Hi, we have moulding shops asking for an end-of-arm tool for their take-out robots. They make fabric-backed upper B-pillar trims, left and right in one shot. In one trip into the open mould the tool has to put two cloth blanks in and take the two finished trims out. We'd build 24 a year, each set up for its customer. We also build about 200 other take-out tools a year, so shared frame parts are welcome. Trim shapes change, so every contact spot must be movable with hand tools.

A blank weighs up to 0.2 kg. It is dark, porous cloth with soft backing, 3 mm thick, and nothing may come through to its show side. The mould holds it on four pins, 3 mm thick and 14 mm tall, in a field of 264 x 424 mm; the outermost pins are 424 mm either side of centre. A trim weighs up to 0.45 kg and is about 205 x 400 mm with a 90 x 164 mm window. We can only reach its cloth side, which slopes up to 15 degrees and mustn't be marked. The robot may overrun by 10 mm when fetching trims, press 100 N on any one cloth spot, turn the tool any way up and accelerate at 20 m/s². Keep the bare tool under 18 kg and within 1100 mm wide, 720 mm deep and, loaded, 500 mm between the mould faces.

The robot gives 6 bar air (8 at worst) through a nominal-5 quick coupling, and 24 V through a 17-pole M12 cable. Its flange has four M8 screws on a 90 mm circle, coming from its side, and an 8 H7 hole on that circle; some robots use four M8 at 80 x 180 mm. It must know whether blanks and trims are held. On a stop, trims stay on and anything that could hurt a hand withdraws. We have saws, lathes, mills, grinding, sheet metal, welding and printers, plus suppliers for castings, mouldings, extrusions, springs, heat treatment and coatings.

---

## What the mould and robot demand

Loaded, the tool carries 1.3 kg. I plan for 15.2 kg bare, so 16.5 kg hangs on the robot. Gravity plus 20 m/s² is about 30 m/s², which gives 495 N. With the mass centre midway between front and rear, 0.32 m from the flange, the moment is 158 N m.

- One trim: 0.45 kg x 30 = 13.5 N, in any direction.
- One cloth spot: 100 N of press.
- Air: 6 bar in use, 8 bar for strength.

## Main choices

| Question | Options | Decision |
|---|---|---|
| Where do cloth and trims sit? | Side by side, or on opposite faces | Opposite faces. Each pair fills about 800 mm of width, so side by side needs 1600 mm against 1100 |
| How is cloth held? | Suction or needles | Needles. Porous cloth leaks, and suction can lift a second blank |
| What moves the needles? | One cylinder with a linkage, or one cylinder for each slope | Two direct cylinders per head: no linkage to wear, but 16 sets of seals |
| What is the frame? | Plate or slotted profile | Profile. One 900 x 525 x 10 aluminium plate weighs 12.8 kg and fixes every contact spot |

## Needles that stop inside 3 mm of cloth

Each blank gets four heads, one over each mould pin. A 4 mm hole, 16 mm deep, swallows the pin. Four needles per head slope at 20 degrees and cross, so they hook the cloth from both sides.

The slide moves 8.5 mm, of which 1 mm brings the hidden points to the face. Depth is 7.5 x sin 20° = 2.6 mm. At 30 degrees the same stroke would reach 3.75 mm and come through. A stop screw sets anything less.

The cylinder has a 12 mm bore and a 6 mm rod. Drawing the rod in pushes the needles out: 84.8 mm² x 0.6 MPa = 51 N for two needles, or 68 N at 8 bar. A spring between end plug and piston draws the points in when there is no air. With the needles out only 0.5 mm is left there, so the spring stands in a 9.5 mm well in the plug. At 0.67 N/mm it pushes with 9 N at rest and 15 N after 8.5 mm, which leaves 51 - 15 = 36 N at full depth. The force needed to prick each backing must be tested. The needles run in the head's own bores, which also stop the carrier turning.

A sprung 48 mm pad stands 10.5 mm above the heads near the middle of each blank. It presses the cloth flat while the needles go in, and pushes it off in the mould. Until then the needles must resist its push, up to 20 N with the cloth on the heads. Its spring rate is about 1 N/mm, giving 9.5 N at rest and 34.5 N after 25 mm.

## Taking the trim by its cloth side

Three 40 mm bellows cups stand around each window; the front cup clears it by 7 mm. With a 37 mm opening and -60 kPa, one cup pulls 1075 mm² x 0.06 = 65 N. Three hold 193 N. If the trim hangs sideways with friction of 0.3, 58 N remains against 13.5 N. Two cups would carry the weight, but three also keep the trim from tipping.

Each cup turns on a locked knuckle to match the slope, and slides 15 mm against a spring of 6 to 12 N. A hexagon rod keeps its heading. With the trim sideways, 2.2 N of trim share and holder acts up to 95 mm outside a 24 mm bush. The bush reactions add up to 2.2 x (95 + 24 + 95)/24 = 20 N. At friction 0.15 that costs 3 N of the spring's 6 N. This assumes that the cups share the trim evenly, so the return must be tested.

## A frame whose contact spots can move

Two ladders of 25 mm profile lie 160 mm apart. The rails are 900 mm long, enough for clamps at 424 mm from centre. The rear rails are 25 x 50, since they carry everything to the flange. Keyed 4 mm plates join the profiles and hold them square.

The 158 N m gives 158/0.16 = 990 N per tier, or 495 N at each of its two rear joints. On the mounting plate, screw rows 180 mm apart see 880 N, or 220 N per M5. The M8 rows are 64 mm apart and see 1.24 kN per screw. They thread into steel inserts, because aluminium threads wear when tools are changed often.

Slotted clamps carry the heads. The worst is the front inner head, 82 mm from its single screw. There 100 N gives 8200 N mm on a section of 14.5 x 16 mm: 13 MPa, where 6061-T6 yields at about 275 MPa. Prying about the rail's edge, where its 1 mm corner radius begins, pulls the screw with 100 x 93.5/11.5 = 813 N. An M5 tightened to 5 N m holds about 5 kN.

## Materials and processes for 24 tools

| Pieces | Material | Process and what it asks |
|---|---|---|
| Rails, members, uprights | 6063-T6 | Extruded stock, sawn square, anodised |
| End caps | PA6 | Injection moulded, shared with our other frames; drafted edge, cored pins |
| Cross plates, clamps, manifolds, mounting plate | 6061-T6 | Milled; straight bores and round internal corners |
| Heads, cylinder blocks | 6061-T6 | Milled, hard anodised because steel or seals slide in them |
| Needle carriers, swivel blocks | 6061-T6 | Milled, anodised |
| Stems, pads, guides, collars, sleeves, caps, plugs | 6061-T6 | Turned |
| Adapters, posts, swing arms | 6061-T6 | Turned, then milled |
| Pistons, pusher rods, holder rods | 303 stainless | Turned, then milled for flats and hexagon; pistons and pusher rods ground |
| Needles | 420 stainless | Turned, hardened, ground |
| Bushes | Phosphor bronze | Turned; the hexagon is broached |
| Cup nipples | C360 brass | Turned from hexagon bar, nickel plated |
| Springs | 304 stainless | Coiled |
| Sensor and service brackets | 5052-H32 | Laser cut, flat |
| Valve box and lid | PA12 | Printed; bosses, windows and hooks need no tooling |

Cups, valve terminal, supply valve, sensors, fittings, seals, guide bands, magnets and fasteners are bought.

## Air that fails the right way

Standing air feeds the vacuum ejectors and the side that draws the needles in. Switched air passes a dump valve and can only drive them out. On a stop all outputs drop: switched air vents, the needles withdraw and the ejectors keep sucking. Returning air fires no needle.

Tubes of 6 mm run from the valve box to four manifolds behind the rear rails; 4 mm branches go to heads and cups, with slack for the cup stroke. Clips in the profile slots hold the long runs. Hose and cable meet a bracket beside the flange, which takes their pull.

Two light sensors look at the cloth from 60 to 70 mm; they reach 100 mm on black. Vacuum switches report the trims.

## Building and servicing

1. Set the slot nuts and build both ladders flat.
2. Clamp cup holders to the lower ladder, pushers and sensors to the upper.
3. Add front and rear uprights and the wired valve box, then the upper ladder and side uprights.
4. Press in the caps; fit mounting plate and manifolds.
5. Assemble each cylinder greased, with the plug last, over its spring. Hold it against its head while the screws go in, and clamp the heads in place.
6. Lay tubes, set needle depth on one blank and test for leaks.

The valve box comes off shut, by two screws outside it, once its tubes are pulled and the parts on its leads are unscrewed. A head comes off with its stem by one pinch screw once its two feed tubes are pulled.

## Check against the brief

| Target | Verdict |
|---|---|
| Under 18 kg | Met on the estimate of 15.2 kg; weigh the first tool |
| 1100 x 720 mm | Met: about 975 over the stop screws, 648 over the dowel |
| 500 mm loaded | Met: about 453 from the trims' lowest tabs to the cloth over the pads |
| Nothing through 3 mm cloth | To be tested: 2.6 mm stays inside the free thickness, but pressed backing is thinner, so the depth is set on a blank |
| 100 N on a spot | Met for clamp and screw strength; twist of the front rail to be tested |
| 10 mm overrun at the trims | Met: 15 mm |
| 8 bar at worst | Met for the cylinders: 0.8 MPa x 6/2.3 = 2 MPa in the thinnest outer wall, against about 275 MPa at yield. Bought air parts must be ordered for at least 8 bar |
| 20 m/s², any way up | Met for cup force at -60 kPa; vacuum through leaking cloth and the needles' hold on a blank to be tested |
| No marks on trims | To be tested; the cups have soft non-marking lips |
| Both flange patterns, air and plug | Met; the 80 x 180 screws need hexagon heads and an open spanner, as the rear rails leave 29 mm behind the plate. On a flange without the 8 mm hole the dowel must be driven out |
| Blanks and trims reported | Met for blanks, at one spot on each; the vacuum switches' level for trims with leaking cloth to be tested |
| Safe stop | Met for the needles' return while the robot's air is on: 113 mm² x 0.6 MPa = 68 N draws them in. Their points then sit only 1 x sin 20° = 0.34 mm below the face. That a fingertip pressed on the hole can't meet them isn't shown; if it can, they must sit deeper, with a longer stroke, before release. Their return by spring alone and the trims' hold on leaking cloth to be tested |
| Movable spots | Met: slots, round stems, and knuckles that also follow the 15 degree slope |

Weak spots still open:

- The heads are rigid, so the robot must limit its press to the brief's 100 N on any one cloth spot.
- No switch confirms needle travel. Pistons carry magnets and blocks have grooves, so switches can be added. Without them a needle stuck out on a stop goes unseen; the buyer has yet to say whether every tool gets them.
- The farthest heads sit about 710 mm from the flange's centre, so their sag and shake need measuring.

## Trims loose after a burst hose

If the hose itself fails, only check valves hold the trims, for an estimated second or two, and no air drives the needles back. That is what the spring in each needle slide is for. Its 15 N with the needles out, falling to 9 N, must beat the friction of two seals, so the return without air must be tested, also after the needles have stood out for a while. The trims can still fall, and that hazard stays open. The tool's instructions must make it a condition that the cell's locked guard door keeps everyone from under a hanging trim, and each moulding shop has yet to confirm that its cell has such a door.

design.py (build123d, millimetres) builds the pieces and their assembly, and ends with product, the parts list, where each made piece names the folder of its shop programs. Part 1 of 3:

FILE: design.py
"""End-of-arm tool for a two-cavity B-pillar mould: eight needle grippers insert the fabric, six cups take the trims out."""

import math
from collections import defaultdict
from contextlib import contextmanager

from build123d import *


# ---------------------------------------------------------------- threads and fits
G18 = 9.73  # pipe thread G1/8, ISO 228
PITCH = {3: 0.5, 4: 0.7, 5: 0.8, 6: 1.0, 8: 1.25, G18: 0.907, 12: 1.5, 16: 1.0}
TAP_DRILL = {3: 2.5, 4: 3.3, 5: 4.2, 6: 5.0, 8: 6.8, G18: 8.8, 12: 10.5, 16: 15.0}
CLEAR = {3: 3.4, 4: 4.5, 5: 5.5, 8: 9.0}
LEAD_IN = 0.5
RUN, SLIP, TIGHT = 0.07, 0.06, 0.04  # off a running shaft, off a spigot, onto a pressed bush, whose load keeps it on its shoulder
PORT, PORT_THREAD, PORT_DRILLED = 5, 6, 7.2  # M5 air port, ISO 16030: over 4.5 of full thread behind a bottoming tap's lead
CORD, SEAL_GROOVE, SEAL_DEPTH, SLIDING_DEPTH = 1.5, 2.0, 1.25, 1.33  # O-ring cord, and its groove: 17% squeeze at rest, 11% where it slides

# ---------------------------------------------------------------- profile system, 25 mm with M5 slot nuts
P, P_CORNER = 25, 1.0
SLOT, LIP = 5.6, 1.8
CAVITY, CAVITY_WALL, CAVITY_FLOOR, CAVITY_DEPTH = 10.5, 6.1, 5.7, 8.5
CORE_HOLE, CORNER_HOLE, CORNER_INSET, WEB = 4.2, 4.4, 3.6, 1.5
NUT_L, NUT_W, NUT_T, NUT_REACH = 16, 8.5, 4, 6  # a screw reaches 6 or more into the slot, and stays off its floor
NUT_EDGE, LEAF_AT, LEAF_W, LEAF_T = 0.8, 3.5, 3, 0.4  # the nut's round back and its leaf spring
SLOT_SCREWS = (10, 12, 16, 18, 20, 22, 25, 30)
WASHERS = {"Washer": (5.3, 10, 1), "Thick washer": (5.3, 15, 2)}  # on plastic, and over a clamp's slot
CAP_T, CAP_PIN, CAP_PIN_D, CAP_PIN_CORE = 3, 6, 4.2, 2
CAP_RIB, CAP_CRUSH = 0.7, 0.3  # crush ribs on the pins: their width, and what they exceed the hole by
PLATE_T, KEY_W, KEY_H = 4, 5.4, 1.5
SMALL_PLATE = dict(size=54, flat=18, screws=20, key=26, slots=(0,))
LARGE_PLATE = dict(size=72, flat=42, screws=30, key=46, slots=(-P / 2, P / 2))

# ---------------------------------------------------------------- frame
RAIL_L, CROSS_L, UPRIGHT_L, TIER = 900, 620, 240, 160
LOW = 169  # centre of the lower rails, above the trims' lowest tabs
UP, MID = LOW + TIER, LOW + TIER / 2
FRONT_Y, REAR_Y = -250, 262.5
REAR_FACE = REAR_Y + P
CROSS_X, CROSS_Y = 355, -2.5
CROSS_LOW, CROSS_UP = LOW + P + PLATE_T, UP - P - PLATE_T
FRONT_UPRIGHT_X, WIDE_UPRIGHT_X, SIDE_UPRIGHT_Y = 139, 77.5, -20
MOUNT, MOUNT_T, MOUNT_CORNER, MOUNT_BORE = 220, 8, 3, 40
MOUNT_PCD, MOUNT_BOLT, INSERT_D = 90, 8, 12  # four M8 in steel inserts, for screws that come from the robot's side
MOUNT_BOLTS = [(at.position.X, at.position.Y) for at in PolarLocations(MOUNT_PCD / 2, 4, start_angle=45)]
DOWEL_D, DOWEL_L, DOWEL_TIGHT, DOWEL_AT = 8, 16, 0.03, (MOUNT_PCD / 2, 0)  # clocks the tool in an 8 H7 hole of the robot's flange
MOUNT_SPARE = (80, 180)
MOUNT_SCREWS = [(side * (WIDE_UPRIGHT_X + slot), z) for side in (-1, 1) for slot in (-P / 2, P / 2) for z in (-90, 90)]
MOUNT_SINK_D, MOUNT_SINK = 9.5, 5.2

# ---------------------------------------------------------------- slotted clamps
STEM_D, SENSOR_POST_D = 20, 14
SLIT, INSIDE_R, EDGE_R = 1.5, 3.2, 1.5
CLAMP_20 = dict(bore=STEM_D, ring=28, width=20, ear=22, near=9, far=10, screw=5, screw_at=16.5, screw_l=18, turn=0)
STEM_CLAMP = dict(CLAMP_20, arm=95, height=16)
HOLDER_CLAMP = dict(CLAMP_20, arm=90, height=12)
PUSHER_CLAMP = dict(CLAMP_20, arm=125, height=12, ear=24, far=9, turn=-90)
SENSOR_CLAMP = dict(bore=SENSOR_POST_D, ring=21, width=16, ear=17.5, near=7, far=8, screw=4, screw_at=13, screw_l=14, turn=0, arm=75, height=10)
SLOT_END = 7  # from a clamp's ring, and from its end, to the centres of its slot's round ends
JAW_W, JAW_T, JAW_NECK, JAW_TIP, JAW_SCREW_AT = 28, 22, 14, 23, 17  # clamp head of post and swing arm
JAW_EAR, JAW_STEP = 18, 12
DROP_POST_L, SWING_ARM_L = 62, 102  # from the head's bore to the shank's end

# ---------------------------------------------------------------- needle gripper
GRIPPERS = [(160.5, 208, 0), (424, 205, -45), (419, -216, 0), (192.5, -168, 15)]  # x, y and turn, right half
GRIP_TOP = UP + 110
SLANT, NEEDLE_STROKE = 20, 8.5
HEAD_W, HEAD_T, HEAD_H, HEAD_EAR_R = 30, 25, 49, 4.5
FLANK = 18  # from the middle of the contact face to a cylinder's seat, along the needles
PIN_HOLE, PIN_HOLE_DEPTH, PIN_LEAD_IN = 4, 16, 1  # for the mould's fabric pin
FORK_W, FORK_DEPTH, EAR_X, EAR_Z = 8, 8.5, 10.5, 4.5
M3_SINK_D, M3_SINK = 6, 3.2
NEEDLE_D, NEEDLE_L, NEEDLE_POINT, NEEDLE_TIP_D, NEEDLE_HIDDEN = 2, 50, 6, 0.2, 1
NEEDLE_Y, NEEDLE_GUIDE, NEEDLE_SEAT = (8, -4.5), 2.2, 2.05
BLOCK_L, BLOCK_H, BLOCK_DROP = 32, 24, 20  # the bore lies 20 under the needles
BLOCK_T, LEDGE_PLAY = 28, 0.2  # thick enough for the ports' threads; the block stands on its pilot, clear of the head's ledge
BORE, BORE_L, ROD_D, ROD_HOLE = 12, 24.5, 6, 6.3
BUSH_D, BUSH_L, BUSH_FLANGE_D, BUSH_FLANGE = 9, 4, 10.5, 1.5
ROD_SEAL_SEAT = round(ROD_D - RUN + 2 * SLIDING_DEPTH, 2)
PLUG_L, PLUG_FLANGE_D, PLUG_FLANGE, PLUG_GROOVE_AT, PLUG_PILOT = 5.5, 14, 1.5, 2.5, 5  # deep in the head, to make room for the needle spring
PLUG_SEAT, PILOT_EDGE = PLUG_FLANGE + 0.1, 0.3
PISTON_D, PISTON_T, PISTON_GROOVE_AT, BORE_SEAL = 11.7, 8.5, 5.6, 9.3  # the steel stays clear of the bore
BAND_AT, BAND_GROOVE, BAND_ROOT, BAND_W, BAND_GAP = 1.7, 3.1, 10, 3, 1  # the piston's split guide band
MAGNET_D, MAGNET_T, GLUE_GAP = 6, 3, 0.1
ROD_AF, ROD_FLATS, ROD_EDGE, ROD_THREAD, ROD_SCREW_L = 5, 2.5, 0.2, 10.5, 12  # spanner flats and an M3 hole in the rod's end
PORTS_AT, ONE_SIDE, BOTH_SIDES = (8.5, 23.5), (-1,), (-1, 1)
ORIFICE, ORIFICES_AT = 1.2, (7.1, PORTS_AT[1])  # neither seal nor band runs over them
BLOCK_SCREWS, BLOCK_SINK, BLOCK_SCREW_L, FLANK_THREAD = [(8, 8), (-8, -8)], 8, 30, 7
SWITCH_GROOVE_W = 2.5
SWITCH_D, SWITCH_DEEP, SWITCH_ASIDE = 4.2, 2.6, 7  # C-slot for 4 mm cylinder switches, which the four-port block has underneath
CARRIER_NOSE, CARRIER_TOP, CARRIER_UNDER, CARRIER_FOOT = 32, 3.5, -6.5, -24.5
LEG_T, LEG_BEVEL, LEG_GAP = 6, 6, 1.5
LEG_AT = FLANK + BLOCK_L + NEEDLE_STROKE + LEG_GAP
GRUB_AT, STOP_AT, STOP_SCREW_L = 35.5, -11, 18  # the stop screw sets the needles' depth, 0 to 2.5
PISTON_AT = FLANK + BORE_L - BUSH_FLANGE - PISTON_T
ROD_L = LEG_AT - PISTON_AT  # piston's back to the rod's end
PLUG_WELL_D, PLUG_WELL = 7.8, PLUG_L + PLUG_PILOT - 1  # the well in which the needle spring stands
NEEDLE_SPRING = dict(wire=0.7, outer=7.5, active_coils=10, free_length=32, fitted_length=PISTON_AT - FLANK - PLUG_L + PLUG_WELL)  # draws the points in without air
TONGUE_D, TONGUE_W, TONGUE_H, TONGUE_BEVEL = 29, FORK_W - 0.1, 8.3, 3
SPIGOT_D, SPIGOT_L, SPIGOT_FLAT, SPIGOT_FLAT_W = 12, 27, 5, 8
STEM_L, STEM_BORE, STEM_SOCKET, STEM_SCREW_AT = 110, 11, 29, 19

# ---------------------------------------------------------------- pusher
PUSHER_X, PUSHER_Y, PUSHER_TOP, PUSHER_STROKE = 262, 34, UP + 120.5, 25
PAD_D, PAD_T, PAD_EDGE, PAD_THREAD, PAD_DRILLED = 48, 12, 1, 8.8, 10.4
PUSH_ROD_D, PUSH_ROD_L, PUSH_STUD, PUSH_RELIEF_D, PUSH_RELIEF = 10, 170, 7.5, 4.6, 1.5
GUIDE_L, GUIDE_TOP, GUIDE_BORE = 72, UP + 35, 13
GUIDE_BUSH_L, GUIDE_FLANGE_D, GUIDE_FLANGE = 12, 17, 1.5
PAD_PIN_HOLE, PAD_PIN_AT, PAD_PIN_DEPTH, PUSH_ROD_AF, PUSH_ROD_FLATS = 4, 16, 5, 10, 8  # for the two spanners that tighten pad and rod
COLLAR_D, COLLAR_L, BUFFER = 18, 9, (PUSH_ROD_D, GUIDE_FLANGE_D, 2)
E_CLIP, E_CLIP_D, E_CLIP_T, E_CLIP_GAP, E_GROOVE_W = 8, 16, 1, 6.6, 1.05  # DIN 6799, which carries the collar
COLLAR_TOP = GUIDE_TOP - GUIDE_L - GUIDE_FLANGE - BUFFER[2]
E_GROOVE_AT = COLLAR_TOP - COLLAR_L - (PUSHER_TOP - PAD_T) - E_CLIP_T  # its lower flank, from the rod's shoulder
PUSH_SPRING = dict(wire=1.4, outer=15.5, active_coils=12, free_length=81.5, fitted_length=PUSHER_TOP - PAD_T - GUIDE_TOP - GUIDE_FLANGE)
PUSH_STEP_D, PUSH_STEP_L = 12, PUSH_SPRING["fitted_length"] - PUSHER_STROKE  # a step guides the spring and ends the stroke
PUSH_STEP_END, PUSH_STEP_TAPER = 11.2, 3  # the coils slip over its end

# ---------------------------------------------------------------- cup holder
CUPS = {"front": (314.5, -121), "outer": (321, 96), "inner": (255, 110)}  # x and y of the lips, right half
DROP_POST_X, DROP_POST_Y, SWING_Z = 300, 172, LOW + 4
HOLDER_STROKE = 15
SLEEVE_L, SLEEVE_LIP, SLEEVE_MOUTH, SLEEVE_THREAD = 48, 1.5, 12, 7.5
HEX, HEX_PLAY, HEX_BUSH_D, HEX_BUSH_L = 9, 0.1, 14, 24
SLEEVE_CAP_D, SLEEVE_CAP_T, CAP_PIN_HOLE, CAP_PIN_AT = 16, 6, 2.5, 5
CAP_FLANGE, CAP_RELIEF_D, CAP_RELIEF = 2, 14.4, 1.5
STOP_D, STOP_T, SPRING_WELL_D, SPRING_WELL = 14, 1.5, 6.6, 32  # the rod's flange, and the well in which its spring stands
CAP_BOSS_D, CAP_BOSS_L = 4.4, 18  # guides the spring down into the well
KNUCKLE_DROP, KNUCKLE_R, LAP_L = 38, 5.2, 7.5  # pivot under the sleeve; the lap above the pivot
HOLD_ROD_L = KNUCKLE_DROP + SLEEVE_LIP + HEX_BUSH_L
HOLD_SPRING = dict(wire=0.7, outer=6.2, active_coils=32, free_length=62, fitted_length=SPRING_WELL + HOLDER_STROKE)
SWIVEL, SWIVEL_H, SWIVEL_DROP, LUG_R, LUG_T = 18, 15, 8, 6, 7
SWIVEL_THREAD, SWIVEL_DRILLED, SWIVEL_PORT, SWIVEL_PORT_THREAD = 7.5, 11.5, 10.5, 7
SEALING_RING = (10, 14, 1)  # on top of the nipple's hexagon
NIPPLE_AF, NIPPLE_HEX, NIPPLE_THREAD, NIPPLE_BORE = 15, 3.5, 7, 4
NIPPLE_RELIEF_D, NIPPLE_RELIEF, BARB_NECK_D, BARB_D, BARB_NECK, BARB_L = 8.4, 1.4, 10, 11.5, 4, 7
CUP_D, CUP_H, CUP_NECK_D, CUP_NECK, CUP_WALL = 40, 28, 18, 7, 1.5
CUP_FOLD_D, CUP_FOLD, CUP_WAIST_D, CUP_WAIST, CUP_SKIRT_D, CUP_SKIRT = 38, 12.5, 25, 17, 36, 22
CUP_BORE = BARB_NECK_D - 1  # stretched over the nipple's neck
CUP_DROP = SWIVEL_DROP + SWIVEL_H + SEALING_RING[2] + NIPPLE_HEX + CUP_H  # pivot to lip

# ---------------------------------------------------------------- fabric sensor
SENSOR_X, SENSOR_Y, SENSOR_PIVOT, SENSOR_TURN = 300, -66, UP + 22, 40
SENSOR_POST_L, POST_TONGUE_T, POST_TONGUE_L, POST_PIVOT = 95, 6, 13, 5
BRACKET_T, BRACKET_R = 4, 2
BRACKET = [(-14, -7), (15, -7), (15, 25), (2, 25), (0, 32), (-14, 32)]
SENSOR_SIZE, SENSOR_CORNER, SENSOR_HOLES, WINDOW_T = (20, 25, 11), (-2, 3), [(10, 7), (2, 20)], 1.5

# ---------------------------------------------------------------- air and wiring
MANIFOLD_X, MANIFOLD_L, MANIFOLD_ROW, MANIFOLD_TOP, MANIFOLD_FOOT = 262, 54, 12, 6, -17
GALLERY_Z, GALLERY_L, OUTLET_DRILLED = -8, 44, 8.5
FOOT_SCREWS = 20  # the manifolds have a screw this far to each side
NEEDLE_OUTLETS, VACUUM_OUTLETS = (-16, -6, 4, 14), (-16, -1, 14)
BRANCH, TRUNK, MAIN_LEAD, SENSOR_LEAD, VALVE_LEAD, CORE = 4, 6, 6, 3, 2.5, 1.6  # tubes and leads
LANE = BRANCH + 0.5  # pitch of branches that run side by side
CLIP_ROOM, CLIP_WALL, CLIP_W, CLIP_BARB, CLIP_LEG = 9.2, 1.2, 5, 0.4, 4
CLIPS_UP, CLIPS_LOW, CLIPS_REAR, OFF_FACE = (-100, 120), (0, 140), (120, 200), 3.5  # along their profiles; a line's distance from the face
CROSS_CLIP_W = 9
FITTING_THREAD, FITTING_L, FITTING_KEY = 4, 13, 2.5  # studs to ISO 16030; a straight fitting is tightened by a key through its mouth
ELBOW, CUP_ELBOW = dict(d=8, rise=7, reach=13), dict(d=11, rise=13, reach=18)
BOX_X, BOX_Y, BOX_W, BOX_L, BOX_H, BOX_R, BOX_WALL, BOX_FLOOR = 24, 191, 78, 130, 52, 8, 2.5, 4
LID_T = 3
FIN_Y, FIN_L, FIN_H, FIN_T, FIN_SCREWS = -7, 72, 21, 4, 28  # under the box, screwed to the side of the cross member
LEDGE, HOOK_L, HOOKS_AT, LID_PLAY = 2, 14, (-40, 40), 0.5  # the lid hooks under a ledge, where the upper tier leaves no room for a driver
BOSS_D, PILOT, PILOT_DEPTH, LID_SCREWS, LID_BOSS_D, LID_EAR = 9, 2.3, 12, [(32, -58), (41.5, 30)], 10, 15
GLANDS, GLAND_PLAY, GLAND_THREAD, GLAND_PITCH, LOCK_NUT_T = {12: (16, -50), 16: (16, -18)}, 0.3, 8, 1.5, 3
GLAND_SIZES = {12: dict(across=15, cap=16.7, height=22, bore=6.5), 16: dict(across=19, cap=21.2, height=25, bore=9)}
STRIP_POSTS, STRIP_Z, STRIP_SIZE, STRIP_EAR = [(-14, -34), (32, -34)], 26, (38, 24, 18), 3
STRIP_COLUMNS, STRIP_PITCH, STRIP_DECKS = 10, 3.5, (6, 13)
BASE_AT, BASE_SIZE, VALVE_SIZE = (9.5, 27.5), (50, 66, 22), (12, 62, 22)  # every valve stands clear of the upper cross member
STATIONS, BASE_ROWS, BASE_SCREWS = (-18.75, -6.25, 6.25, 18.75), (5.5, 16.5), [(9, -24), (9, 2)]
BASE_OUTLETS = [(x, z) for x in STATIONS for z in BASE_ROWS if abs(x) < 10 or z == BASE_ROWS[0]]
BASE_SIDE = {"standing in": (-14, BASE_ROWS[1]), "standing out": (-14, BASE_ROWS[0]), "switched in": (-26, BASE_ROWS[1]), "needle exhaust": (-26, BASE_ROWS[0])}  # y and z
EJECTOR_EXHAUSTS, EXHAUST_THREAD, WINDOW_PLAY = [(0, 11), (15, 11)], 7, 6  # G1/8, one for each ejector
MUFFLER_D, MUFFLER_L, MUFFLER_STUD, MUFFLER_BORE = 13, 22, 5.5, 6.5
SUPPLY_X, SUPPLY_SIZE = 80, (50, 20, 14)
SUPPLY_PORTS, SUPPLY_SCREWS_X, SUPPLY_SCREWS, SUPPLY_SEAT = (-1.5, 19.5), -1.5, 10.5, 9  # inlet, outlet and sunk screws leave the cross plate's screws free
SERVICE_X, SERVICE_Z, SERVICE_T, SERVICE_SCREWS = WIDE_UPRIGHT_X + P / 2, MID + 9, 4, 14  # bracket for the robot's hose and cable
SERVICE = [(-10, -36), (12, -36), (12, -13), (88, -13), (88, 13), (-10, 13)]
COUPLING_AT, PLUG_AT, SERVICE_SCREWS_Y = 44, 74, -12

# ---------------------------------------------------------------- the moulded trim that the cups carry
TRIM_LOW_Y, TRIM_LOW_Z, TRIM_BOW, TRIM_WALL = -75, 47.5, 0.0006, 2.5  # its crown is a parabola along y
# Sections: y; x of the inner edge, of the crown's two ends and of the outer edge; height of the edges.
TRIM_SECTIONS = [(-260, 199, 250, 354, 400, 14), (-180, 206, 250, 352, 395, 14), (-100, 212, 266, 338, 391, 14), (-20, 214, 266, 332, 391, 17),
                 (60, 208, 246, 341, 394, 24), (140, 196, 232, 350, 397, 37), (220, 188, 232, 358, 398, 59)]
TRIM_NOSE = [(-218, 9), (-242, 46), (-242, 53), (-222, 65)]  # y and z of its open front end
TRIM_REAR = [(400, 154), (388, 152), (368, 128), (240, 138), (214, 142), (186, 200)]
TRIM_WINDOW, TRIM_WINDOW_AT, TRIM_WINDOW_R = (90, 164), (281, -15), 30
TRIM_RIB_Y, TRIM_RIB_Z = -203, 22
TRIM_TABS = [(213, 12, 14), (240, 18, 9), (312, 38, 0), (352, 22, 13), (386, 12, 10)]  # x, width and foot of the tabs under the rib
TRIM_NOSE_R, TRIM_PINS, TRIM_PIN_L, TRIM_PIN_Z = 9, TRIM_TABS[2], 6, 9  # the widest tab has a pin at each side
TRIM_RELEASE = 50

X, Y, Z = Vector(1, 0, 0), Vector(0, 1, 0), Vector(0, 0, 1)
ON_BASE, HANGING = (Align.CENTER, Align.CENTER, Align.MIN), (Align.CENTER, Align.CENTER, Align.MAX)


# ================================================================ features
def hole(at, way, d, depth):
    with Locations(Plane(at, z_dir=way)):
        Cylinder(d / 2, depth, align=ON_BASE, mode=Mode.SUBTRACT)


def tapped(at, way, size, depth, drilled=None):
    hole(at, way, size, depth)
    hole(at, way, TAP_DRILL[size], drilled or depth + 3 * PITCH[size])


def lead_in(at, way, d, size=LEAD_IN):
    with Locations(Plane(at, z_dir=way)):
        Cone(d / 2 + size, d / 2, size, align=ON_BASE, mode=Mode.SUBTRACT)


def half_section(outline):
    """The section of a round piece, from (diameter, z) corners."""
    with BuildSketch(Plane.XZ) as section:
        with BuildLine():
            Polyline([(d / 2, z) for d, z in outline], close=True)
        make_face()
    return section.sketch


def slanted(along, up, y=0):
    """A point of the gripper: along the right-hand needles from the middle of the contact face, and square to them."""
    return (Rot(0, SLANT, 0) * Pos(along, y, up)).position


# ================================================================ frame
def profile_outline(width):
    """Corners (x, y) of the profile's section with a T-slot to every 25 mm of face."""
    slot = [(SLOT, 0), (SLOT, LIP), (CAVITY, LIP), (CAVITY, CAVITY_WALL), (CAVITY_FLOOR, CAVITY_DEPTH)]
    slot = [(-w / 2, deep) for w, deep in slot] + [(w / 2, deep) for w, deep in slot[::-1]]
    corners = []
    for side, (across, out) in enumerate([(width, P), (P, width)] * 2):
        face = [(-across / 2, -out / 2)]
        face += [(P * (k + 0.5) - across / 2 + x, deep - out / 2) for k in range(across // P) for x, deep in slot]
        cos, sin = [(1, 0), (0, 1), (-1, 0), (0, -1)][side]
        corners += [(x * cos - y * sin, x * sin + y * cos) for x, y in face]
    return corners


def corner_holes(width):
    return [(x * (width / 2 - CORNER_INSET), y * (P / 2 - CORNER_INSET)) for x, y in ((1, 1), (-1, -1), (-1, 1), (1, -1))]


def core_holes(width):
    return [(P * (k + 0.5) - width / 2, 0) for k in range(width // P)]


def middle_void():
    """The hollow between the two cores of the double profile."""
    quarter = [(P / 2 - CAVITY_FLOOR / 2 - WEB / 2, P / 2 - CAVITY_DEPTH - WEB), (P / 2 - CAVITY / 2 - WEB, P / 2 - CAVITY_WALL - WEB / 2), (P / 2 - CAVITY / 2 - WEB, P / 2 - WEB)]
    half = quarter + [(-x, y) for x, y in quarter[::-1]]
    return half + [(-x, -y) for x, y in half]


def profile(width, length):
    with BuildPart() as part:
        with BuildSketch() as section:
            Polygon(profile_outline(width), align=None)
            fillet([v for v in section.vertices() if abs(v.X) + abs(v.Y) > (width + P) / 2 - 0.01], P_CORNER)
            with Locations(core_holes(width)):
                Circle(CORE_HOLE / 2, mode=Mode.SUBTRACT)
            with Locations(corner_holes(width)):
                Circle(CORNER_HOLE / 2, mode=Mode.SUBTRACT)
            if width > P:
                Polygon(middle_void(), align=None, mode=Mode.SUBTRACT)
        extrude(amount=length / 2, both=True)
    return part.part


PROFILES = {"Front rail": (P, RAIL_L), "Rear rail": (2 * P, RAIL_L), "Cross member": (P, CROSS_L),
            "Front upright": (P, UPRIGHT_L), "Side upright": (P, TIER), "Wide upright": (2 * P, UPRIGHT_L)}


def make_front_rail():
    return profile(*PROFILES["Front rail"])


def make_rear_rail():
    return profile(*PROFILES["Rear rail"])


def make_cross_member():
    return profile(*PROFILES["Cross member"])


def make_front_upright():
    return profile(*PROFILES["Front upright"])


def make_side_upright():
    return profile(*PROFILES["Side upright"])


def make_wide_upright():
    return profile(*PROFILES["Wide upright"])


def cap_pin():
    over = CORNER_HOLE + CAP_CRUSH
    with BuildPart() as part:
        with BuildSketch():
            Circle(CAP_PIN_D / 2)
            Rectangle(over, CAP_RIB)
            Rectangle(CAP_RIB, over)
        extrude(amount=-CAP_PIN)
        revolve(half_section([(0, 0), (over, 0), (over, 1.5 - CAP_PIN), (CAP_PIN_D - 2 * LEAD_IN, -CAP_PIN), (0, -CAP_PIN)]), mode=Mode.INTERSECT)
    return part.part


def end_cap(width):
    pin = cap_pin()
    with BuildPart() as part:
        with BuildSketch():
            RectangleRounded(width, P, P_CORNER)
        extrude(amount=CAP_T, taper=1)
        chamfer(part.edges().group_by(Axis.Z)[-1], LEAD_IN)
        for x, y in corner_holes(width)[:2]:
            with Locations((x, y)):
                add(pin)
            hole((x, y, 0), -Z, CAP_PIN_CORE, CAP_PIN)
    return part.part


def make_end_cap():
    return end_cap(P)


def make_wide_end_cap():
    return end_cap(2 * P)


def plate_holes(plate):
    """Screws into the profile under a cross plate, and into the one on top of it."""
    ends = (-plate["screws"], plate["screws"])
    return [(x, y) for y in plate["slots"] for x in ends], [(0, y) for y in ends]


def cross_plate(plate):
    """Lies between two crossing profiles, with a key in each of their slots."""
    with BuildPart() as part:
        with BuildSketch() as outline:
            Rectangle(plate["size"], plate["size"])
            chamfer(outline.vertices(), (plate["size"] - plate["flat"]) / 2)
            with Locations(sum(plate_holes(plate), [])):
                Circle(CLEAR[5] / 2, mode=Mode.SUBTRACT)
        extrude(amount=PLATE_T)
        with BuildSketch():
            with Locations([(0, y) for y in plate["slots"]]):
                SlotOverall(plate["key"], KEY_W)
        extrude(amount=-KEY_H)
        with BuildSketch(Plane.XY.offset(PLATE_T)):
            SlotOverall(plate["key"], KEY_W, rotation=90)
        extrude(amount=KEY_H)
    return part.part


def make_cross_plate():
    return cross_plate(SMALL_PLATE)


def make_large_cross_plate():
    return cross_plate(LARGE_PLATE)


def make_mounting_plate():
    with BuildPart() as part:
        with BuildSketch():
            RectangleRounded(MOUNT, MOUNT, MOUNT_CORNER)
            Circle(MOUNT_BORE / 2, mode=Mode.SUBTRACT)
            with Locations(MOUNT_BOLTS):
                Circle(INSERT_D / 2, mode=Mode.SUBTRACT)
            with Locations(DOWEL_AT):
                Circle((DOWEL_D - DOWEL_TIGHT) / 2, mode=Mode.SUBTRACT)
            with GridLocations(*MOUNT_SPARE, 2, 2):
                Circle(CLEAR[MOUNT_BOLT] / 2, mode=Mode.SUBTRACT)
        extrude(amount=MOUNT_T)
        with Locations([(x, y, MOUNT_T) for x, y in MOUNT_SCREWS]):
            CounterBoreHole(CLEAR[5] / 2, MOUNT_SINK_D / 2, MOUNT_SINK)
        lead_in((0, 0, MOUNT_T), -Z, MOUNT_BORE)
        lead_in((*DOWEL_AT, MOUNT_T), -Z, DOWEL_D - DOWEL_TIGHT)
    return part.part


# ================================================================ clamps
def clamp_outline(clamp):
    """Ring, slotted arm along y, and the ear for the pinch screw."""
    with BuildSketch() as outline:
        Circle(clamp["ring"] / 2)
        Rectangle(clamp["width"], clamp["arm"], align=(Align.CENTER, Align.MIN))
        with Locations(Rot(0, 0, clamp["turn"]) * Pos(0, -clamp["near"])):
            Rectangle(clamp["ear"], clamp["near"] + clamp["far"], align=Align.MIN)
        fillet([v for v in outline.vertices() if math.hypot(v.X, v.Y) > clamp["ear"]], EDGE_R)
        inside = [v for v in outline.vertices() if math.hypot(v.X, v.Y) < clamp["ring"] / 2 + 1]
        fillet([v for v in inside if sum(e.geom_type == GeomType.LINE and e.distance_to(v) < 1e-6 for e in outline.edges())], INSIDE_R)
    return outline.sketch


def clamp_slot(clamp):
    return clamp["ring"] / 2 + SLOT_END, clamp["arm"] - SLOT_END


def pinch(ear, clamp, height):
    """The slit along x of the ear's frame, and the pinch screw's holes across it."""
    with Locations(ear):
        Box(clamp["ear"] + 1, SLIT, height, align=(Align.MIN, Align.CENTER, Align.CENTER), mode=Mode.SUBTRACT)
    at, across = (ear * Pos(clamp["screw_at"], 0, 0)).position, Plane(ear).y_dir
    hole(at, -across, CLEAR[clamp["screw"]], clamp["near"])
    hole(at, across, clamp["screw"], clamp["far"])


def slotted_clamp(clamp):
    height, (start, end) = clamp["height"], clamp_slot(clamp)
    with BuildPart() as part:
        extrude(clamp_outline(clamp), amount=height / 2, both=True)
        with BuildSketch():
            Circle(clamp["bore"] / 2)
            SlotCenterPoint((0, (start + end) / 2), (0, end), CLEAR[5])
        extrude(amount=height / 2, both=True, mode=Mode.SUBTRACT)
        for way in (Z, -Z):
            lead_in(way * height / 2, -way, clamp["bore"])
        pinch(Rot(0, 0, clamp["turn"]), clamp, height)
    return part.part


def make_stem_clamp():
    return slotted_clamp(STEM_CLAMP)


def make_holder_clamp():
    return slotted_clamp(HOLDER_CLAMP)


def make_pusher_clamp():
    return slotted_clamp(PUSHER_CLAMP)


def make_sensor_clamp():
    return slotted_clamp(SENSOR_CLAMP)


JAW = dict(CLAMP_20, ear=JAW_TIP, near=JAW_EAR / 2, far=JAW_EAR / 2, screw_at=JAW_SCREW_AT, turn=180)


def clamp_arm(length):
    """A round shank along x with a slit clamp head."""
    with BuildPart() as part:
        with Locations((JAW_NECK, 0, 0)):
            Box(JAW_NECK + JAW_STEP, JAW_W, JAW_T, align=(Align.MAX, Align.CENTER, Align.CENTER))
            Box(JAW_NECK + JAW_TIP, JAW_EAR, JAW_T, align=(Align.MAX, Align.CENTER, Align.CENTER))
        with BuildSketch(Plane.YZ.offset(JAW_NECK)):
            Circle(STEM_D / 2)
        extrude(amount=length - JAW_NECK)
        chamfer(part.edges().group_by(Axis.X)[-1], LEAD_IN)
        hole(Z * JAW_T / 2, -Z, STEM_D, JAW_T)
        for way in (Z, -Z):
            lead_in(way * JAW_T / 2, -way, STEM_D)
        pinch(Rot(0, 0, JAW["turn"]), JAW, JAW_T)
    return part.part


def make_drop_post():
    return clamp_arm(DROP_POST_L)


def make_swing_arm():
    return clamp_arm(SWING_ARM_L)


# ================================================================ needle gripper
def head_outline():
    with BuildSketch() as outline:
        Rectangle(HEAD_W, HEAD_H, align=(Align.CENTER, Align.MAX))
        fillet(outline.vertices().group_by(Axis.Y)[0], HEAD_EAR_R)
    return outline.sketch


def make_gripper_head():
    """The contact face is z = 0. The two flanks are the same after half a turn about z."""
    ledge = -BLOCK_DROP - BLOCK_H / 2 - LEDGE_PLAY
    with BuildPart() as part:
        extrude(Plane.XZ * head_outline(), amount=HEAD_T / 2, both=True)
        with Locations((0, 0, -HEAD_H)):
            Box(HEAD_W, FORK_W, FORK_DEPTH, align=ON_BASE, mode=Mode.SUBTRACT)
        for turn in (0, 180):
            flank = Plane(Rot(0, 0, turn) * Rot(0, SLANT, 0))
            with Locations(flank.location * Pos(FLANK, 0, ledge)):
                Box(BLOCK_L, HEAD_T, -ledge, align=(Align.MIN, Align.CENTER, Align.MIN), mode=Mode.SUBTRACT)
            pilot = flank.from_local_coords((FLANK, 0, -BLOCK_DROP))
            hole(pilot, -flank.x_dir, PLUG_FLANGE_D, PLUG_PILOT)
            lead_in(pilot, -flank.x_dir, PLUG_FLANGE_D, PILOT_EDGE)
            for y, z in BLOCK_SCREWS:
                tapped(flank.from_local_coords((FLANK, y, z - BLOCK_DROP)), -flank.x_dir, 3, FLANK_THREAD)
            for y in NEEDLE_Y:
                hole(flank.from_local_coords((FLANK, y, 0)), -flank.x_dir, NEEDLE_GUIDE, FLANK + NEEDLE_STROKE)
        hole((0, 0, 0), -Z, PIN_HOLE, PIN_HOLE_DEPTH)
        lead_in((0, 0, 0), -Z, PIN_HOLE, PIN_LEAD_IN)
        for x in (-EAR_X, EAR_X):
            front = Vector(x, -HEAD_T / 2, EAR_Z - HEAD_H)
            hole(front, Y, M3_SINK_D, M3_SINK)
            hole(front, Y, CLEAR[3], HEAD_T / 2)
    return part.part


def switch_groove(port_sides):
    """Where the C-slot opens at the block's seat, and the way out of it."""
    return (Vector(0, SWITCH_ASIDE, -BLOCK_H / 2), -Z) if 1 in port_sides else (Y * BLOCK_T / 2, Y)


def cylinder_block(port_sides):
    """The bore runs along x from the face that sits on the head. It is hard anodised, and greased like all that slides in it."""
    with BuildPart() as part:
        Box(BLOCK_L, BLOCK_T, BLOCK_H, align=(Align.MIN, Align.CENTER, Align.CENTER))
        for d, depth in ((PLUG_FLANGE_D, PLUG_SEAT), (BORE, BORE_L), (BUSH_D, BORE_L + BUSH_L),
                         (ROD_SEAL_SEAT, BORE_L + BUSH_L + SEAL_GROOVE), (ROD_HOLE, BLOCK_L)):
            hole((0, 0, 0), X, d, depth)
        lead_in((PLUG_SEAT, 0, 0), X, BORE)
        for y, z in BLOCK_SCREWS:
            hole((BLOCK_L, y, z), -X, M3_SINK_D, BLOCK_SINK)
            hole((BLOCK_L, y, z), -X, CLEAR[3], BLOCK_L)
        for side in port_sides:
            for port, orifice in zip(PORTS_AT, ORIFICES_AT):
                tapped((port, side * BLOCK_T / 2, 0), Y * -side, PORT, PORT_THREAD, PORT_DRILLED)
                hole((orifice, side * BLOCK_T / 2, 0), Y * -side, ORIFICE, BLOCK_T / 2)
        mouth, out = switch_groove(port_sides)
        hole(mouth - out * SWITCH_DEEP, X, SWITCH_D, BLOCK_L)
        with Locations(Plane(mouth, x_dir=X, z_dir=out)):
            Box(BLOCK_L, SWITCH_GROOVE_W, SWITCH_DEEP, align=(Align.MIN, Align.CENTER, Align.MAX), mode=Mode.SUBTRACT)
    return part.part


def make_four_port_block():
    return cylinder_block(BOTH_SIDES)


def make_grooved_block():
    return cylinder_block(ONE_SIDE)


def ring_groove(root, d, at, width):
    revolve(half_section([(root, at), (d, at), (d, at + width), (root, at + width)]), mode=Mode.SUBTRACT)


def make_piston():
    """Piston and rod in one: a magnet in its back, grooves for guide band and seal, and a tapped end for the carrier."""
    with BuildPart() as part:
        Cylinder(PISTON_D / 2, PISTON_T, align=ON_BASE)
        Cylinder((ROD_D - RUN) / 2, ROD_L, align=ON_BASE)
        chamfer(part.edges().group_by(Axis.Z)[-1], ROD_EDGE)
        ring_groove(BAND_ROOT, BORE, BAND_AT, BAND_GROOVE)
        ring_groove(BORE - 2 * SLIDING_DEPTH, BORE, PISTON_GROOVE_AT, SEAL_GROOVE)
        hole((0, 0, 0), Z, MAGNET_D + GLUE_GAP, MAGNET_T + GLUE_GAP)
        tapped(Z * ROD_L, -Z, 3, ROD_THREAD)
        with Locations(Z * ROD_L), GridLocations(ROD_AF + ROD_D, 0, 2, 1):
            Box(ROD_D, ROD_D, ROD_FLATS, align=HANGING, mode=Mode.SUBTRACT)
    return part.part


def make_guide_band():
    with BuildPart() as part:
        Cylinder((BORE - RUN) / 2, BAND_W, align=ON_BASE)
        Hole(BAND_ROOT / 2)
        Box(BAND_GAP, BORE, BAND_W, align=(Align.CENTER, Align.MIN, Align.MIN), mode=Mode.SUBTRACT)
    return part.part


def flanged_bush(bore, d, length, flange_d, flange):
    """The flange's underside is z = 0; the shank points along z."""
    with BuildPart() as part:
        Cylinder((d + TIGHT) / 2, length, align=ON_BASE)
        chamfer(part.edges().group_by(Axis.Z)[-1], 0.3)
        Cylinder(flange_d / 2, flange, align=HANGING)
        Hole(bore / 2)
    return part.part


def make_rod_bush():
    return flanged_bush(ROD_D, BUSH_D, BUSH_L, BUSH_FLANGE_D, BUSH_FLANGE)


def make_end_plug():
    """Shuts the bore and seats the needle spring. Its flange is trapped between block and head, and is the pilot that lines the bore up with the needle guides."""
    with BuildPart() as part:
        Cylinder((BORE - SLIP) / 2, PLUG_L, align=ON_BASE)
        chamfer(part.edges().group_by(Axis.Z)[-1], PILOT_EDGE)
        with Locations(Z * PLUG_FLANGE):
            Cylinder((PLUG_FLANGE_D - SLIP) / 2, PLUG_FLANGE + PLUG_PILOT, align=HANGING)
        ring_groove(BORE - 2 * SEAL_DEPTH, BORE, PLUG_GROOVE_AT, SEAL_GROOVE)
        hole(Z * PLUG_L, -Z, PLUG_WELL_D, PLUG_WELL)
        lead_in(Z * PLUG_L, -Z, PLUG_WELL_D)
    return part.part


def make_needle_spring():
    return coil(NEEDLE_SPRING)


def carrier_outline():
    back = LEG_AT + LEG_T
    with BuildSketch() as outline:
        Polygon((CARRIER_NOSE, CARRIER_UNDER), (LEG_AT, CARRIER_UNDER), (LEG_AT, CARRIER_FOOT), (back, CARRIER_FOOT),
                (back, CARRIER_TOP - LEG_BEVEL), (back - LEG_BEVEL, CARRIER_TOP), (CARRIER_NOSE, CARRIER_TOP), align=None)
    return outline.sketch


def make_needle_carrier():
    """The needles lie along x at z = 0, and x = 0 is the middle of the contact face. It finds its place on the needles before the rod's screw is tightened."""
    with BuildPart() as part:
        extrude(Plane.XZ * carrier_outline(), amount=HEAD_T / 2, both=True)
        for y in NEEDLE_Y:
            side = math.copysign(1, y)
            hole((CARRIER_NOSE, y, 0), X, NEEDLE_SEAT, NEEDLE_HIDDEN + NEEDLE_L - CARRIER_NOSE)
            tapped((GRUB_AT, side * HEAD_T / 2, 0), Y * -side, 3, HEAD_T / 2 - abs(y))
        hole((LEG_AT + LEG_T, 0, -BLOCK_DROP), -X, CLEAR[3], LEG_T)
        hole((LEG_AT + LEG_T, 0, -BLOCK_DROP), -X, M3_SINK_D, M3_SINK)
        hole((LEG_AT, 0, STOP_AT), X, 3, LEG_T)
    return part.part


def make_needle():
    with BuildPart() as part:
        revolve(half_section([(0, 0), (NEEDLE_TIP_D, 0), (NEEDLE_D, NEEDLE_POINT), (NEEDLE_D, NEEDLE_L), (0, NEEDLE_L)]))
    return part.part


def make_head_adapter():
    """A tongue, which two screws draw against the front cheek of the head's fork, on a spigot for the stem."""
    with BuildPart() as part:
        Cylinder(TONGUE_D / 2, TONGUE_H, align=ON_BASE)
        chamfer(part.edges().group_by(Axis.Z)[0], TONGUE_BEVEL)
        with Locations((0, -FORK_W / 2, 0)):
            Box(TONGUE_D, TONGUE_W, TONGUE_H, align=(Align.CENTER, Align.MIN, Align.MIN), mode=Mode.INTERSECT)
        Cylinder((SPIGOT_D - SLIP) / 2, SPIGOT_L, align=HANGING)
        chamfer(part.edges().group_by(Axis.Z)[0], LEAD_IN)
        with Locations((0, -SPIGOT_FLAT, -STEM_SCREW_AT)):
            Box(SPIGOT_D, SPIGOT_D, SPIGOT_FLAT_W, align=(Align.CENTER, Align.MAX, Align.CENTER), mode=Mode.SUBTRACT)
        for x in (-EAR_X, EAR_X):
            hole((x, -FORK_W / 2, EAR_Z), Y, 3, FORK_W)
    return part.part


def make_stem():
    with BuildPart() as part:
        Cylinder(STEM_D / 2, STEM_L, align=HANGING)
        chamfer(part.edges().filter_by(GeomType.CIRCLE), LEAD_IN)
        Hole(STEM_BORE / 2)
        hole((0, 0, 0), -Z, SPIGOT_D, STEM_SOCKET)
        lead_in((0, 0, 0), -Z, SPIGOT_D)
        hole((0, 0, -STEM_SCREW_AT), -Y, 4, STEM_D / 2)
    return part.part


# ================================================================ pusher
def make_pusher_pad():
    with BuildPart() as part:
        Cylinder(PAD_D / 2, PAD_T, align=ON_BASE)
        chamfer(part.edges().filter_by(GeomType.CIRCLE), PAD_EDGE)
        tapped((0, 0, 0), Z, 6, PAD_THREAD, PAD_DRILLED)
        for x in (-PAD_PIN_AT, PAD_PIN_AT):
            hole((x, 0, 0), Z, PAD_PIN_HOLE, PAD_PIN_DEPTH)
    return part.part


def make_pusher_rod():
    with BuildPart() as part:
        Cylinder((PUSH_ROD_D - RUN) / 2, PUSH_ROD_L, align=HANGING)
        chamfer(part.edges().group_by(Axis.Z)[0], LEAD_IN)
        revolve(half_section([(0, 0), (PUSH_STEP_D, 0), (PUSH_STEP_D, PUSH_STEP_TAPER - PUSH_STEP_L), (PUSH_STEP_END, -PUSH_STEP_L), (0, -PUSH_STEP_L)]))
        ring_groove(E_CLIP, PUSH_ROD_D, E_GROOVE_AT, E_GROOVE_W)
        with GridLocations(PUSH_ROD_AF + PUSH_STEP_D, 0, 2, 1):
            Box(PUSH_STEP_D, PUSH_STEP_D, PUSH_ROD_FLATS, align=HANGING, mode=Mode.SUBTRACT)
        revolve(half_section([(0, 0), (PUSH_RELIEF_D, 0), (PUSH_RELIEF_D, PUSH_RELIEF), (6, PUSH_RELIEF),
                              (6, PUSH_STUD - 0.7), (4.6, PUSH_STUD), (0, PUSH_STUD)]))
    return part.part


def make_pusher_guide():
    with BuildPart() as part:
        Cylinder(STEM_D / 2, GUIDE_L, align=HANGING)
        Hole(GUIDE_BORE / 2)
        chamfer(part.edges().filter_by(GeomType.CIRCLE), LEAD_IN)
    return part.part


def make_pusher_bush():
    return flanged_bush(PUSH_ROD_D, GUIDE_BORE, GUIDE_BUSH_L, GUIDE_FLANGE_D, GUIDE_FLANGE)


def make_stop_collar():
    with BuildPart() as part:
        Cylinder(COLLAR_D / 2, COLLAR_L, align=HANGING)
        Hole(PUSH_ROD_D / 2)
        chamfer(part.edges().group_by(Axis.Z)[-1], LEAD_IN)
        hole((0, 0, -COLLAR_L / 2), Y, 4, COLLAR_D / 2)
    return part.part


def coil(spring):
    with BuildPart() as part:
        Cylinder(spring["outer"] / 2, spring["fitted_length"], align=ON_BASE)
        Hole(spring["outer"] / 2 - spring["wire"])
    return part.part


def make_pusher_spring():
    return coil(PUSH_SPRING)


# ================================================================ cup holder
def make_holder_spring():
    return coil(HOLD_SPRING)


def make_holder_sleeve():
    with BuildPart() as part:
        Cylinder(STEM_D / 2, SLEEVE_L, align=ON_BASE)
        chamfer(part.edges().filter_by(GeomType.CIRCLE), LEAD_IN)
        Hole(SLEEVE_MOUTH / 2)
        hole(Z * SLEEVE_L, -Z, HEX_BUSH_D, SLEEVE_L - SLEEVE_LIP)
        tapped(Z * SLEEVE_L, -Z, SLEEVE_CAP_D, SLEEVE_THREAD, SLEEVE_L - SLEEVE_LIP - HEX_BUSH_L)
    return part.part


def make_hexagon_bush():
    """Greased; long enough to let the rod spring back with a trim hanging sideways on its cup."""
    with BuildPart() as part:
        Cylinder((HEX_BUSH_D + TIGHT) / 2, HEX_BUSH_L, align=HANGING)
        chamfer(part.edges().group_by(Axis.Z)[0], LEAD_IN)
        with BuildSketch():
            RegularPolygon((HEX + HEX_PLAY) / 2, 6, major_radius=False)
        extrude(amount=-HEX_BUSH_L, mode=Mode.SUBTRACT)
    return part.part


def make_sleeve_cap():
    """Seats the spring and ends the stroke; a pin spanner tightens its flange on the sleeve, by two holes that also vent it."""
    with BuildPart() as part:
        revolve(half_section([(0, CAP_FLANGE), (STEM_D, CAP_FLANGE), (STEM_D, 0), (CAP_RELIEF_D, 0), (CAP_RELIEF_D, -CAP_RELIEF), (SLEEVE_CAP_D, -CAP_RELIEF),
                              (SLEEVE_CAP_D, -SLEEVE_CAP_T), (0, -SLEEVE_CAP_T)]))
        chamfer(part.edges().group_by(Axis.Z)[0], 0.7)
        Cylinder(CAP_BOSS_D / 2, SLEEVE_CAP_T + CAP_BOSS_L, align=HANGING)
        chamfer(part.edges().group_by(Axis.Z)[0], LEAD_IN)
        for x in (-CAP_PIN_AT, CAP_PIN_AT):
            hole((x, 0, CAP_FLANGE), -Z, CAP_PIN_HOLE, CAP_FLANGE + SLEEVE_CAP_T)
    return part.part


def washer(bore, d, height):
    with BuildPart() as part:
        Cylinder(d / 2, height, align=ON_BASE)
        Hole(bore / 2)
    return part.part


def make_holder_rod():
    """A hexagon, so that the cup keeps its heading, with a flange that stops it both ways; the knuckle's axis is y."""
    with BuildPart() as part:
        with BuildSketch(Plane.XY.offset(-KNUCKLE_R)):
            RegularPolygon(HEX / 2, 6, major_radius=False)
        extrude(amount=KNUCKLE_R + HOLD_ROD_L)
        with BuildSketch(Plane.XZ):
            Circle(KNUCKLE_R)
            Rectangle(2 * KNUCKLE_R, HOLD_ROD_L, align=(Align.CENTER, Align.MIN))
        extrude(amount=HEX, both=True, mode=Mode.INTERSECT)
        with Locations((0, 0, LAP_L)):
            Box(2 * HEX, HEX, 2 * LAP_L, align=(Align.CENTER, Align.MIN, Align.MAX), mode=Mode.SUBTRACT)
        hole((0, 0, 0), -Y, CLEAR[4], HEX)
        with Locations(Z * HOLD_ROD_L):
            Cylinder(STOP_D / 2, STOP_T, align=ON_BASE)
        hole(Z * (HOLD_ROD_L + STOP_T), -Z, SPRING_WELL_D, SPRING_WELL)
        lead_in(Z * (HOLD_ROD_L + STOP_T), -Z, SPRING_WELL_D)
    return part.part


def make_swivel_block():
    """The knuckle's axis is x; vacuum comes in at +x and leaves downward."""
    foot = -SWIVEL_DROP - SWIVEL_H
    with BuildPart() as part:
        with Locations((0, 0, foot)):
            Box(SWIVEL, SWIVEL, SWIVEL_H, align=ON_BASE)
        with BuildSketch(Plane.YZ):
            Circle(LUG_R)
            Rectangle(2 * LUG_R, SWIVEL_DROP, align=(Align.CENTER, Align.MAX))
        extrude(amount=LUG_T)
        hole((0, 0, 0), X, 4, LUG_T)
        tapped(Z * foot, Z, G18, SWIVEL_THREAD, SWIVEL_DRILLED)
        tapped((SWIVEL / 2, 0, foot + SWIVEL_PORT), -X, PORT, SWIVEL_PORT_THREAD, SWIVEL / 2)
    return part.part


def make_cup_nipple():
    """G1/8 above the hexagon, the cup's barb below."""
    with BuildPart() as part:
        with BuildSketch():
            RegularPolygon(NIPPLE_AF / 2, 6, major_radius=False)
        extrude(amount=-NIPPLE_HEX)
        revolve(half_section([(0, 0), (NIPPLE_RELIEF_D, 0), (NIPPLE_RELIEF_D, NIPPLE_RELIEF), (G18, NIPPLE_RELIEF),
                              (G18, NIPPLE_THREAD - 0.6), (G18 - 1.2, NIPPLE_THREAD), (0, NIPPLE_THREAD)]))
        neck, tip = -NIPPLE_HEX - BARB_NECK, -NIPPLE_HEX - BARB_L
        revolve(half_section([(0, -NIPPLE_HEX), (BARB_NECK_D, -NIPPLE_HEX), (BARB_NECK_D, neck), (BARB_D, neck),
                              (BARB_D, neck - 1), (BARB_NECK_D - 1, tip), (0, tip)]))
        Hole(NIPPLE_BORE / 2)
    return part.part


def make_cup_bellows():
    inside = 3 * CUP_WALL
    with BuildPart() as part:
        revolve(half_section([(CUP_BORE, 0), (CUP_NECK_D, 0), (CUP_NECK_D, -CUP_NECK), (CUP_FOLD_D, 0.6 - CUP_FOLD), (CUP_FOLD_D, -0.6 - CUP_FOLD),
                              (CUP_WAIST_D, -CUP_WAIST), (CUP_SKIRT_D, -CUP_SKIRT), (CUP_SKIRT_D - inside, -CUP_SKIRT), (CUP_WAIST_D - 1.5 * inside, -CUP_WAIST),
                              (CUP_FOLD_D - 1.5 * inside, -CUP_FOLD), (BARB_D, -CUP_NECK - CUP_WALL / 2), (BARB_D, -BARB_NECK), (CUP_BORE, -BARB_NECK)]))
    return part.part


def make_cup_lip():
    inside = 3 * CUP_WALL
    with BuildPart() as part:
        revolve(half_section([(CUP_SKIRT_D - inside, -CUP_SKIRT), (CUP_SKIRT_D + 1, -CUP_SKIRT), (CUP_D, 1.5 - CUP_H), (CUP_D, -CUP_H), (CUP_D - 2 * CUP_WALL, -CUP_H)]))
    return part.part


# ================================================================ sensor
def make_sensor_post():
    """The bracket's pivot lies along y through the origin."""
    with BuildPart() as part:
        with Locations((0, 0, POST_PIVOT)):
            Cylinder(SENSOR_POST_D / 2, SENSOR_POST_L, align=HANGING)
        chamfer(part.edges().group_by(Axis.Z)[0], LEAD_IN)
        for y, side in ((0, Align.MIN), (-POST_TONGUE_T, Align.MAX)):
            with Locations((0, y, POST_PIVOT)):
                Box(SENSOR_POST_D, SENSOR_POST_D, POST_TONGUE_L, align=(Align.CENTER, side, Align.MAX), mode=Mode.SUBTRACT)
        hole((0, 0, 0), -Y, CLEAR[4], POST_TONGUE_T)
    return part.part


def bracket_outline():
    with BuildSketch() as outline:
        Polygon(BRACKET, align=None)
        fillet(outline.vertices(), BRACKET_R)
    return outline.sketch


def make_sensor_bracket():
    with BuildPart() as part:
        extrude(bracket_outline(), amount=BRACKET_T / 2, both=True)
        Hole(4 / 2)
        with Locations(SENSOR_HOLES):
            Hole(3 / 2)
    return part.part

def sensor_window():
    """Smoked cover over the lenses, which look up, and the indicators at the side."""
    (w, h, t), (x, y) = SENSOR_SIZE, SENSOR_CORNER
    with BuildPart() as part:
        with Locations((x + w, y + h)):
            Box(WINDOW_T, h - 5, t - 2, align=(Align.MAX, Align.MAX, Align.CENTER))
            Box(w - 6, WINDOW_T, t - 2, align=(Align.MAX, Align.MAX, Align.CENTER))
    return part.part


def make_sensor():
    window = sensor_window()
    with BuildPart() as part:
        with Locations(SENSOR_CORNER):
            Box(*SENSOR_SIZE, align=(Align.MIN, Align.MIN, Align.CENTER))
        with Locations(SENSOR_HOLES):
            Hole(3.2 / 2)
        add(window, mode=Mode.SUBTRACT)
    return part.part


# ================================================================ air and wiring
def manifold_rows(count):
    return [MANIFOLD_ROW * (k + 0.5 - count / 2) for k in range(count)]


def manifold(rows, outlets):
    """Each gallery has its inlet at -x and its outlets underneath; the screws pass along y."""
    depth = rows * MANIFOLD_ROW
    with BuildPart() as part:
        with Locations((0, 0, MANIFOLD_FOOT)):
            Box(MANIFOLD_L, depth, MANIFOLD_TOP - MANIFOLD_FOOT, align=ON_BASE)
        for y in manifold_rows(rows):
            tapped((-MANIFOLD_L / 2, y, GALLERY_Z), X, PORT, PORT_THREAD, GALLERY_L)
            for x in outlets:
                tapped((x, y, MANIFOLD_FOOT), Z, PORT, PORT_THREAD, OUTLET_DRILLED)
        for x in (-FOOT_SCREWS, FOOT_SCREWS):
            hole((x, -depth / 2, 0), Y, CLEAR[5], depth)
    return part.part


def make_needle_manifold():
    return manifold(2, NEEDLE_OUTLETS)


def make_vacuum_manifold():
    return manifold(1, VACUUM_OUTLETS)


def port_window(spots):
    """Round a group of fittings, from the box's floor up; the spots are (along the wall, up)."""
    low, high = min(at for at, _ in spots) - WINDOW_PLAY, max(at for at, _ in spots) + WINDOW_PLAY
    with BuildSketch() as window:
        with Locations(((low + high) / 2, BOX_FLOOR + BASE_SIZE[2] / 2)):
            RectangleRounded(high - low, BASE_SIZE[2], WINDOW_PLAY / 2)
    return window.sketch


def make_valve_box():
    """Its own screws are outside, in the fin, so that it comes off shut."""
    rear = port_window([(BASE_AT[0] + x, z) for x, z in BASE_OUTLETS])
    side = port_window([(BASE_AT[1] + y, z) for y, z in BASE_SIDE.values()] + [(BASE_AT[1] + y + 1.5, z) for y, z in EJECTOR_EXHAUSTS])
    with BuildPart() as part:
        with BuildSketch():
            RectangleRounded(BOX_W, BOX_L, BOX_R)
        extrude(amount=BOX_H)
        fillet(part.edges().group_by(Axis.Z)[0], 1)
        with Locations((*LID_SCREWS[1], BOX_H)):
            Cylinder(BOSS_D / 2, LID_EAR, align=HANGING)
        with BuildSketch(Plane.XY.offset(BOX_FLOOR)):
            RectangleRounded(BOX_W - 2 * BOX_WALL, BOX_L - 2 * BOX_WALL, BOX_R - BOX_WALL)
        extrude(amount=BOX_H, mode=Mode.SUBTRACT)
        with Locations((BOX_WALL - BOX_W / 2, 0, BOX_H)):
            Box(LEDGE, BOX_L - 2 * BOX_R, LEDGE, align=(Align.MIN, Align.CENTER, Align.MAX))
        with Locations((*LID_SCREWS[0], BOX_FLOOR)):
            Cylinder(LID_BOSS_D / 2, BOX_H - BOX_FLOOR, align=ON_BASE)
        with Locations([(x, y, BOX_FLOOR) for x, y in STRIP_POSTS]):
            Cylinder(BOSS_D / 2, STRIP_Z - BOX_FLOOR, align=ON_BASE)
        for spots, top in ((LID_SCREWS, BOX_H), (STRIP_POSTS, STRIP_Z)):
            for x, y in spots:
                hole((x, y, top), -Z, PILOT, PILOT_DEPTH)
        with Locations((P / 2 - BOX_X, FIN_Y, 0)):
            Box(FIN_T, FIN_L, FIN_H, align=(Align.MIN, Align.CENTER, Align.MAX))
        for y in (-FIN_SCREWS, FIN_SCREWS):
            hole((P / 2 - BOX_X, FIN_Y + y, -P / 2), X, CLEAR[5], FIN_T)
        for size, (x, y) in GLANDS.items():
            hole((x, y, 0), Z, size + GLAND_PLAY, BOX_FLOOR)
        for x, y in BASE_SCREWS:
            hole((BASE_AT[0] + x, BASE_AT[1] + y, 0), Z, CLEAR[4], BOX_FLOOR)
        extrude(Plane.XZ.offset(-BOX_L / 2) * rear, amount=BOX_R, mode=Mode.SUBTRACT)
        extrude(Plane.YZ.offset(BOX_W / 2) * side, amount=-BOX_WALL, mode=Mode.SUBTRACT)
    return part.part


def make_box_lid():
    toe = BOX_WALL - BOX_W / 2 + LID_PLAY
    shin, under = toe + LEDGE, -LEDGE - LID_PLAY
    with BuildPart() as part:
        with BuildSketch():
            RectangleRounded(BOX_W, BOX_L, BOX_R)
        extrude(amount=LID_T)
        fillet(part.edges().group_by(Axis.Z)[-1], 1)
        with Locations(LID_SCREWS[1]):
            Cylinder(BOSS_D / 2, LID_T, align=ON_BASE)
        with BuildSketch(*(Plane.XZ.offset(y) for y in HOOKS_AT)):
            Polygon((shin, 0), (shin, under), (toe, under), (toe, under - LEDGE), (shin + LID_T, under - LEDGE), (shin + LID_T, 0), align=None)
        extrude(amount=HOOK_L / 2, both=True)
        with Locations(LID_SCREWS):
            Hole(CLEAR[3] / 2)
    return part.part


def side_port(y, z):
    return Vector(BASE_SIZE[0] / 2, y, z), X


def base_ports():
    """Mouth, outward way, size and depth of each port of the valve base: six outlets at the rear; air in and out, and three exhausts, at the side."""
    small = [(Vector(x, BASE_SIZE[1] / 2, z), Y) for x, z in BASE_OUTLETS] + [side_port(*at) for at in BASE_SIDE.values()]
    return [(*port, PORT, PORT_THREAD) for port in small] + [(*side_port(*at), G18, EXHAUST_THREAD) for at in EJECTOR_EXHAUSTS]


def make_valve_base():
    with BuildPart() as part:
        Box(*BASE_SIZE, align=ON_BASE)
        for mouth, out, size, depth in base_ports():
            tapped(mouth, -out, size, depth, 12)
        for x, y in BASE_SCREWS:
            tapped((x, y, 0), Z, 4, 7)
    return part.part


def station(coil_length):
    """A valve or ejector of the terminal, with its coils toward -y, a manual override, and the two screws by which it comes off upward."""
    w, length, h = VALVE_SIZE
    with BuildPart() as part:
        Box(w, length, h - 3, align=ON_BASE)
        with Locations((0, (coil_length - length) / 2, 0)):
            Box(w, coil_length, h, align=ON_BASE)
        with Locations((0, length / 4, h - 3)):
            Cylinder(2.5, 2, align=ON_BASE)
        with Locations((3, 2, h - 3), (3, -22, h)):
            Cylinder(1.9, 1, align=ON_BASE)
    return part.part
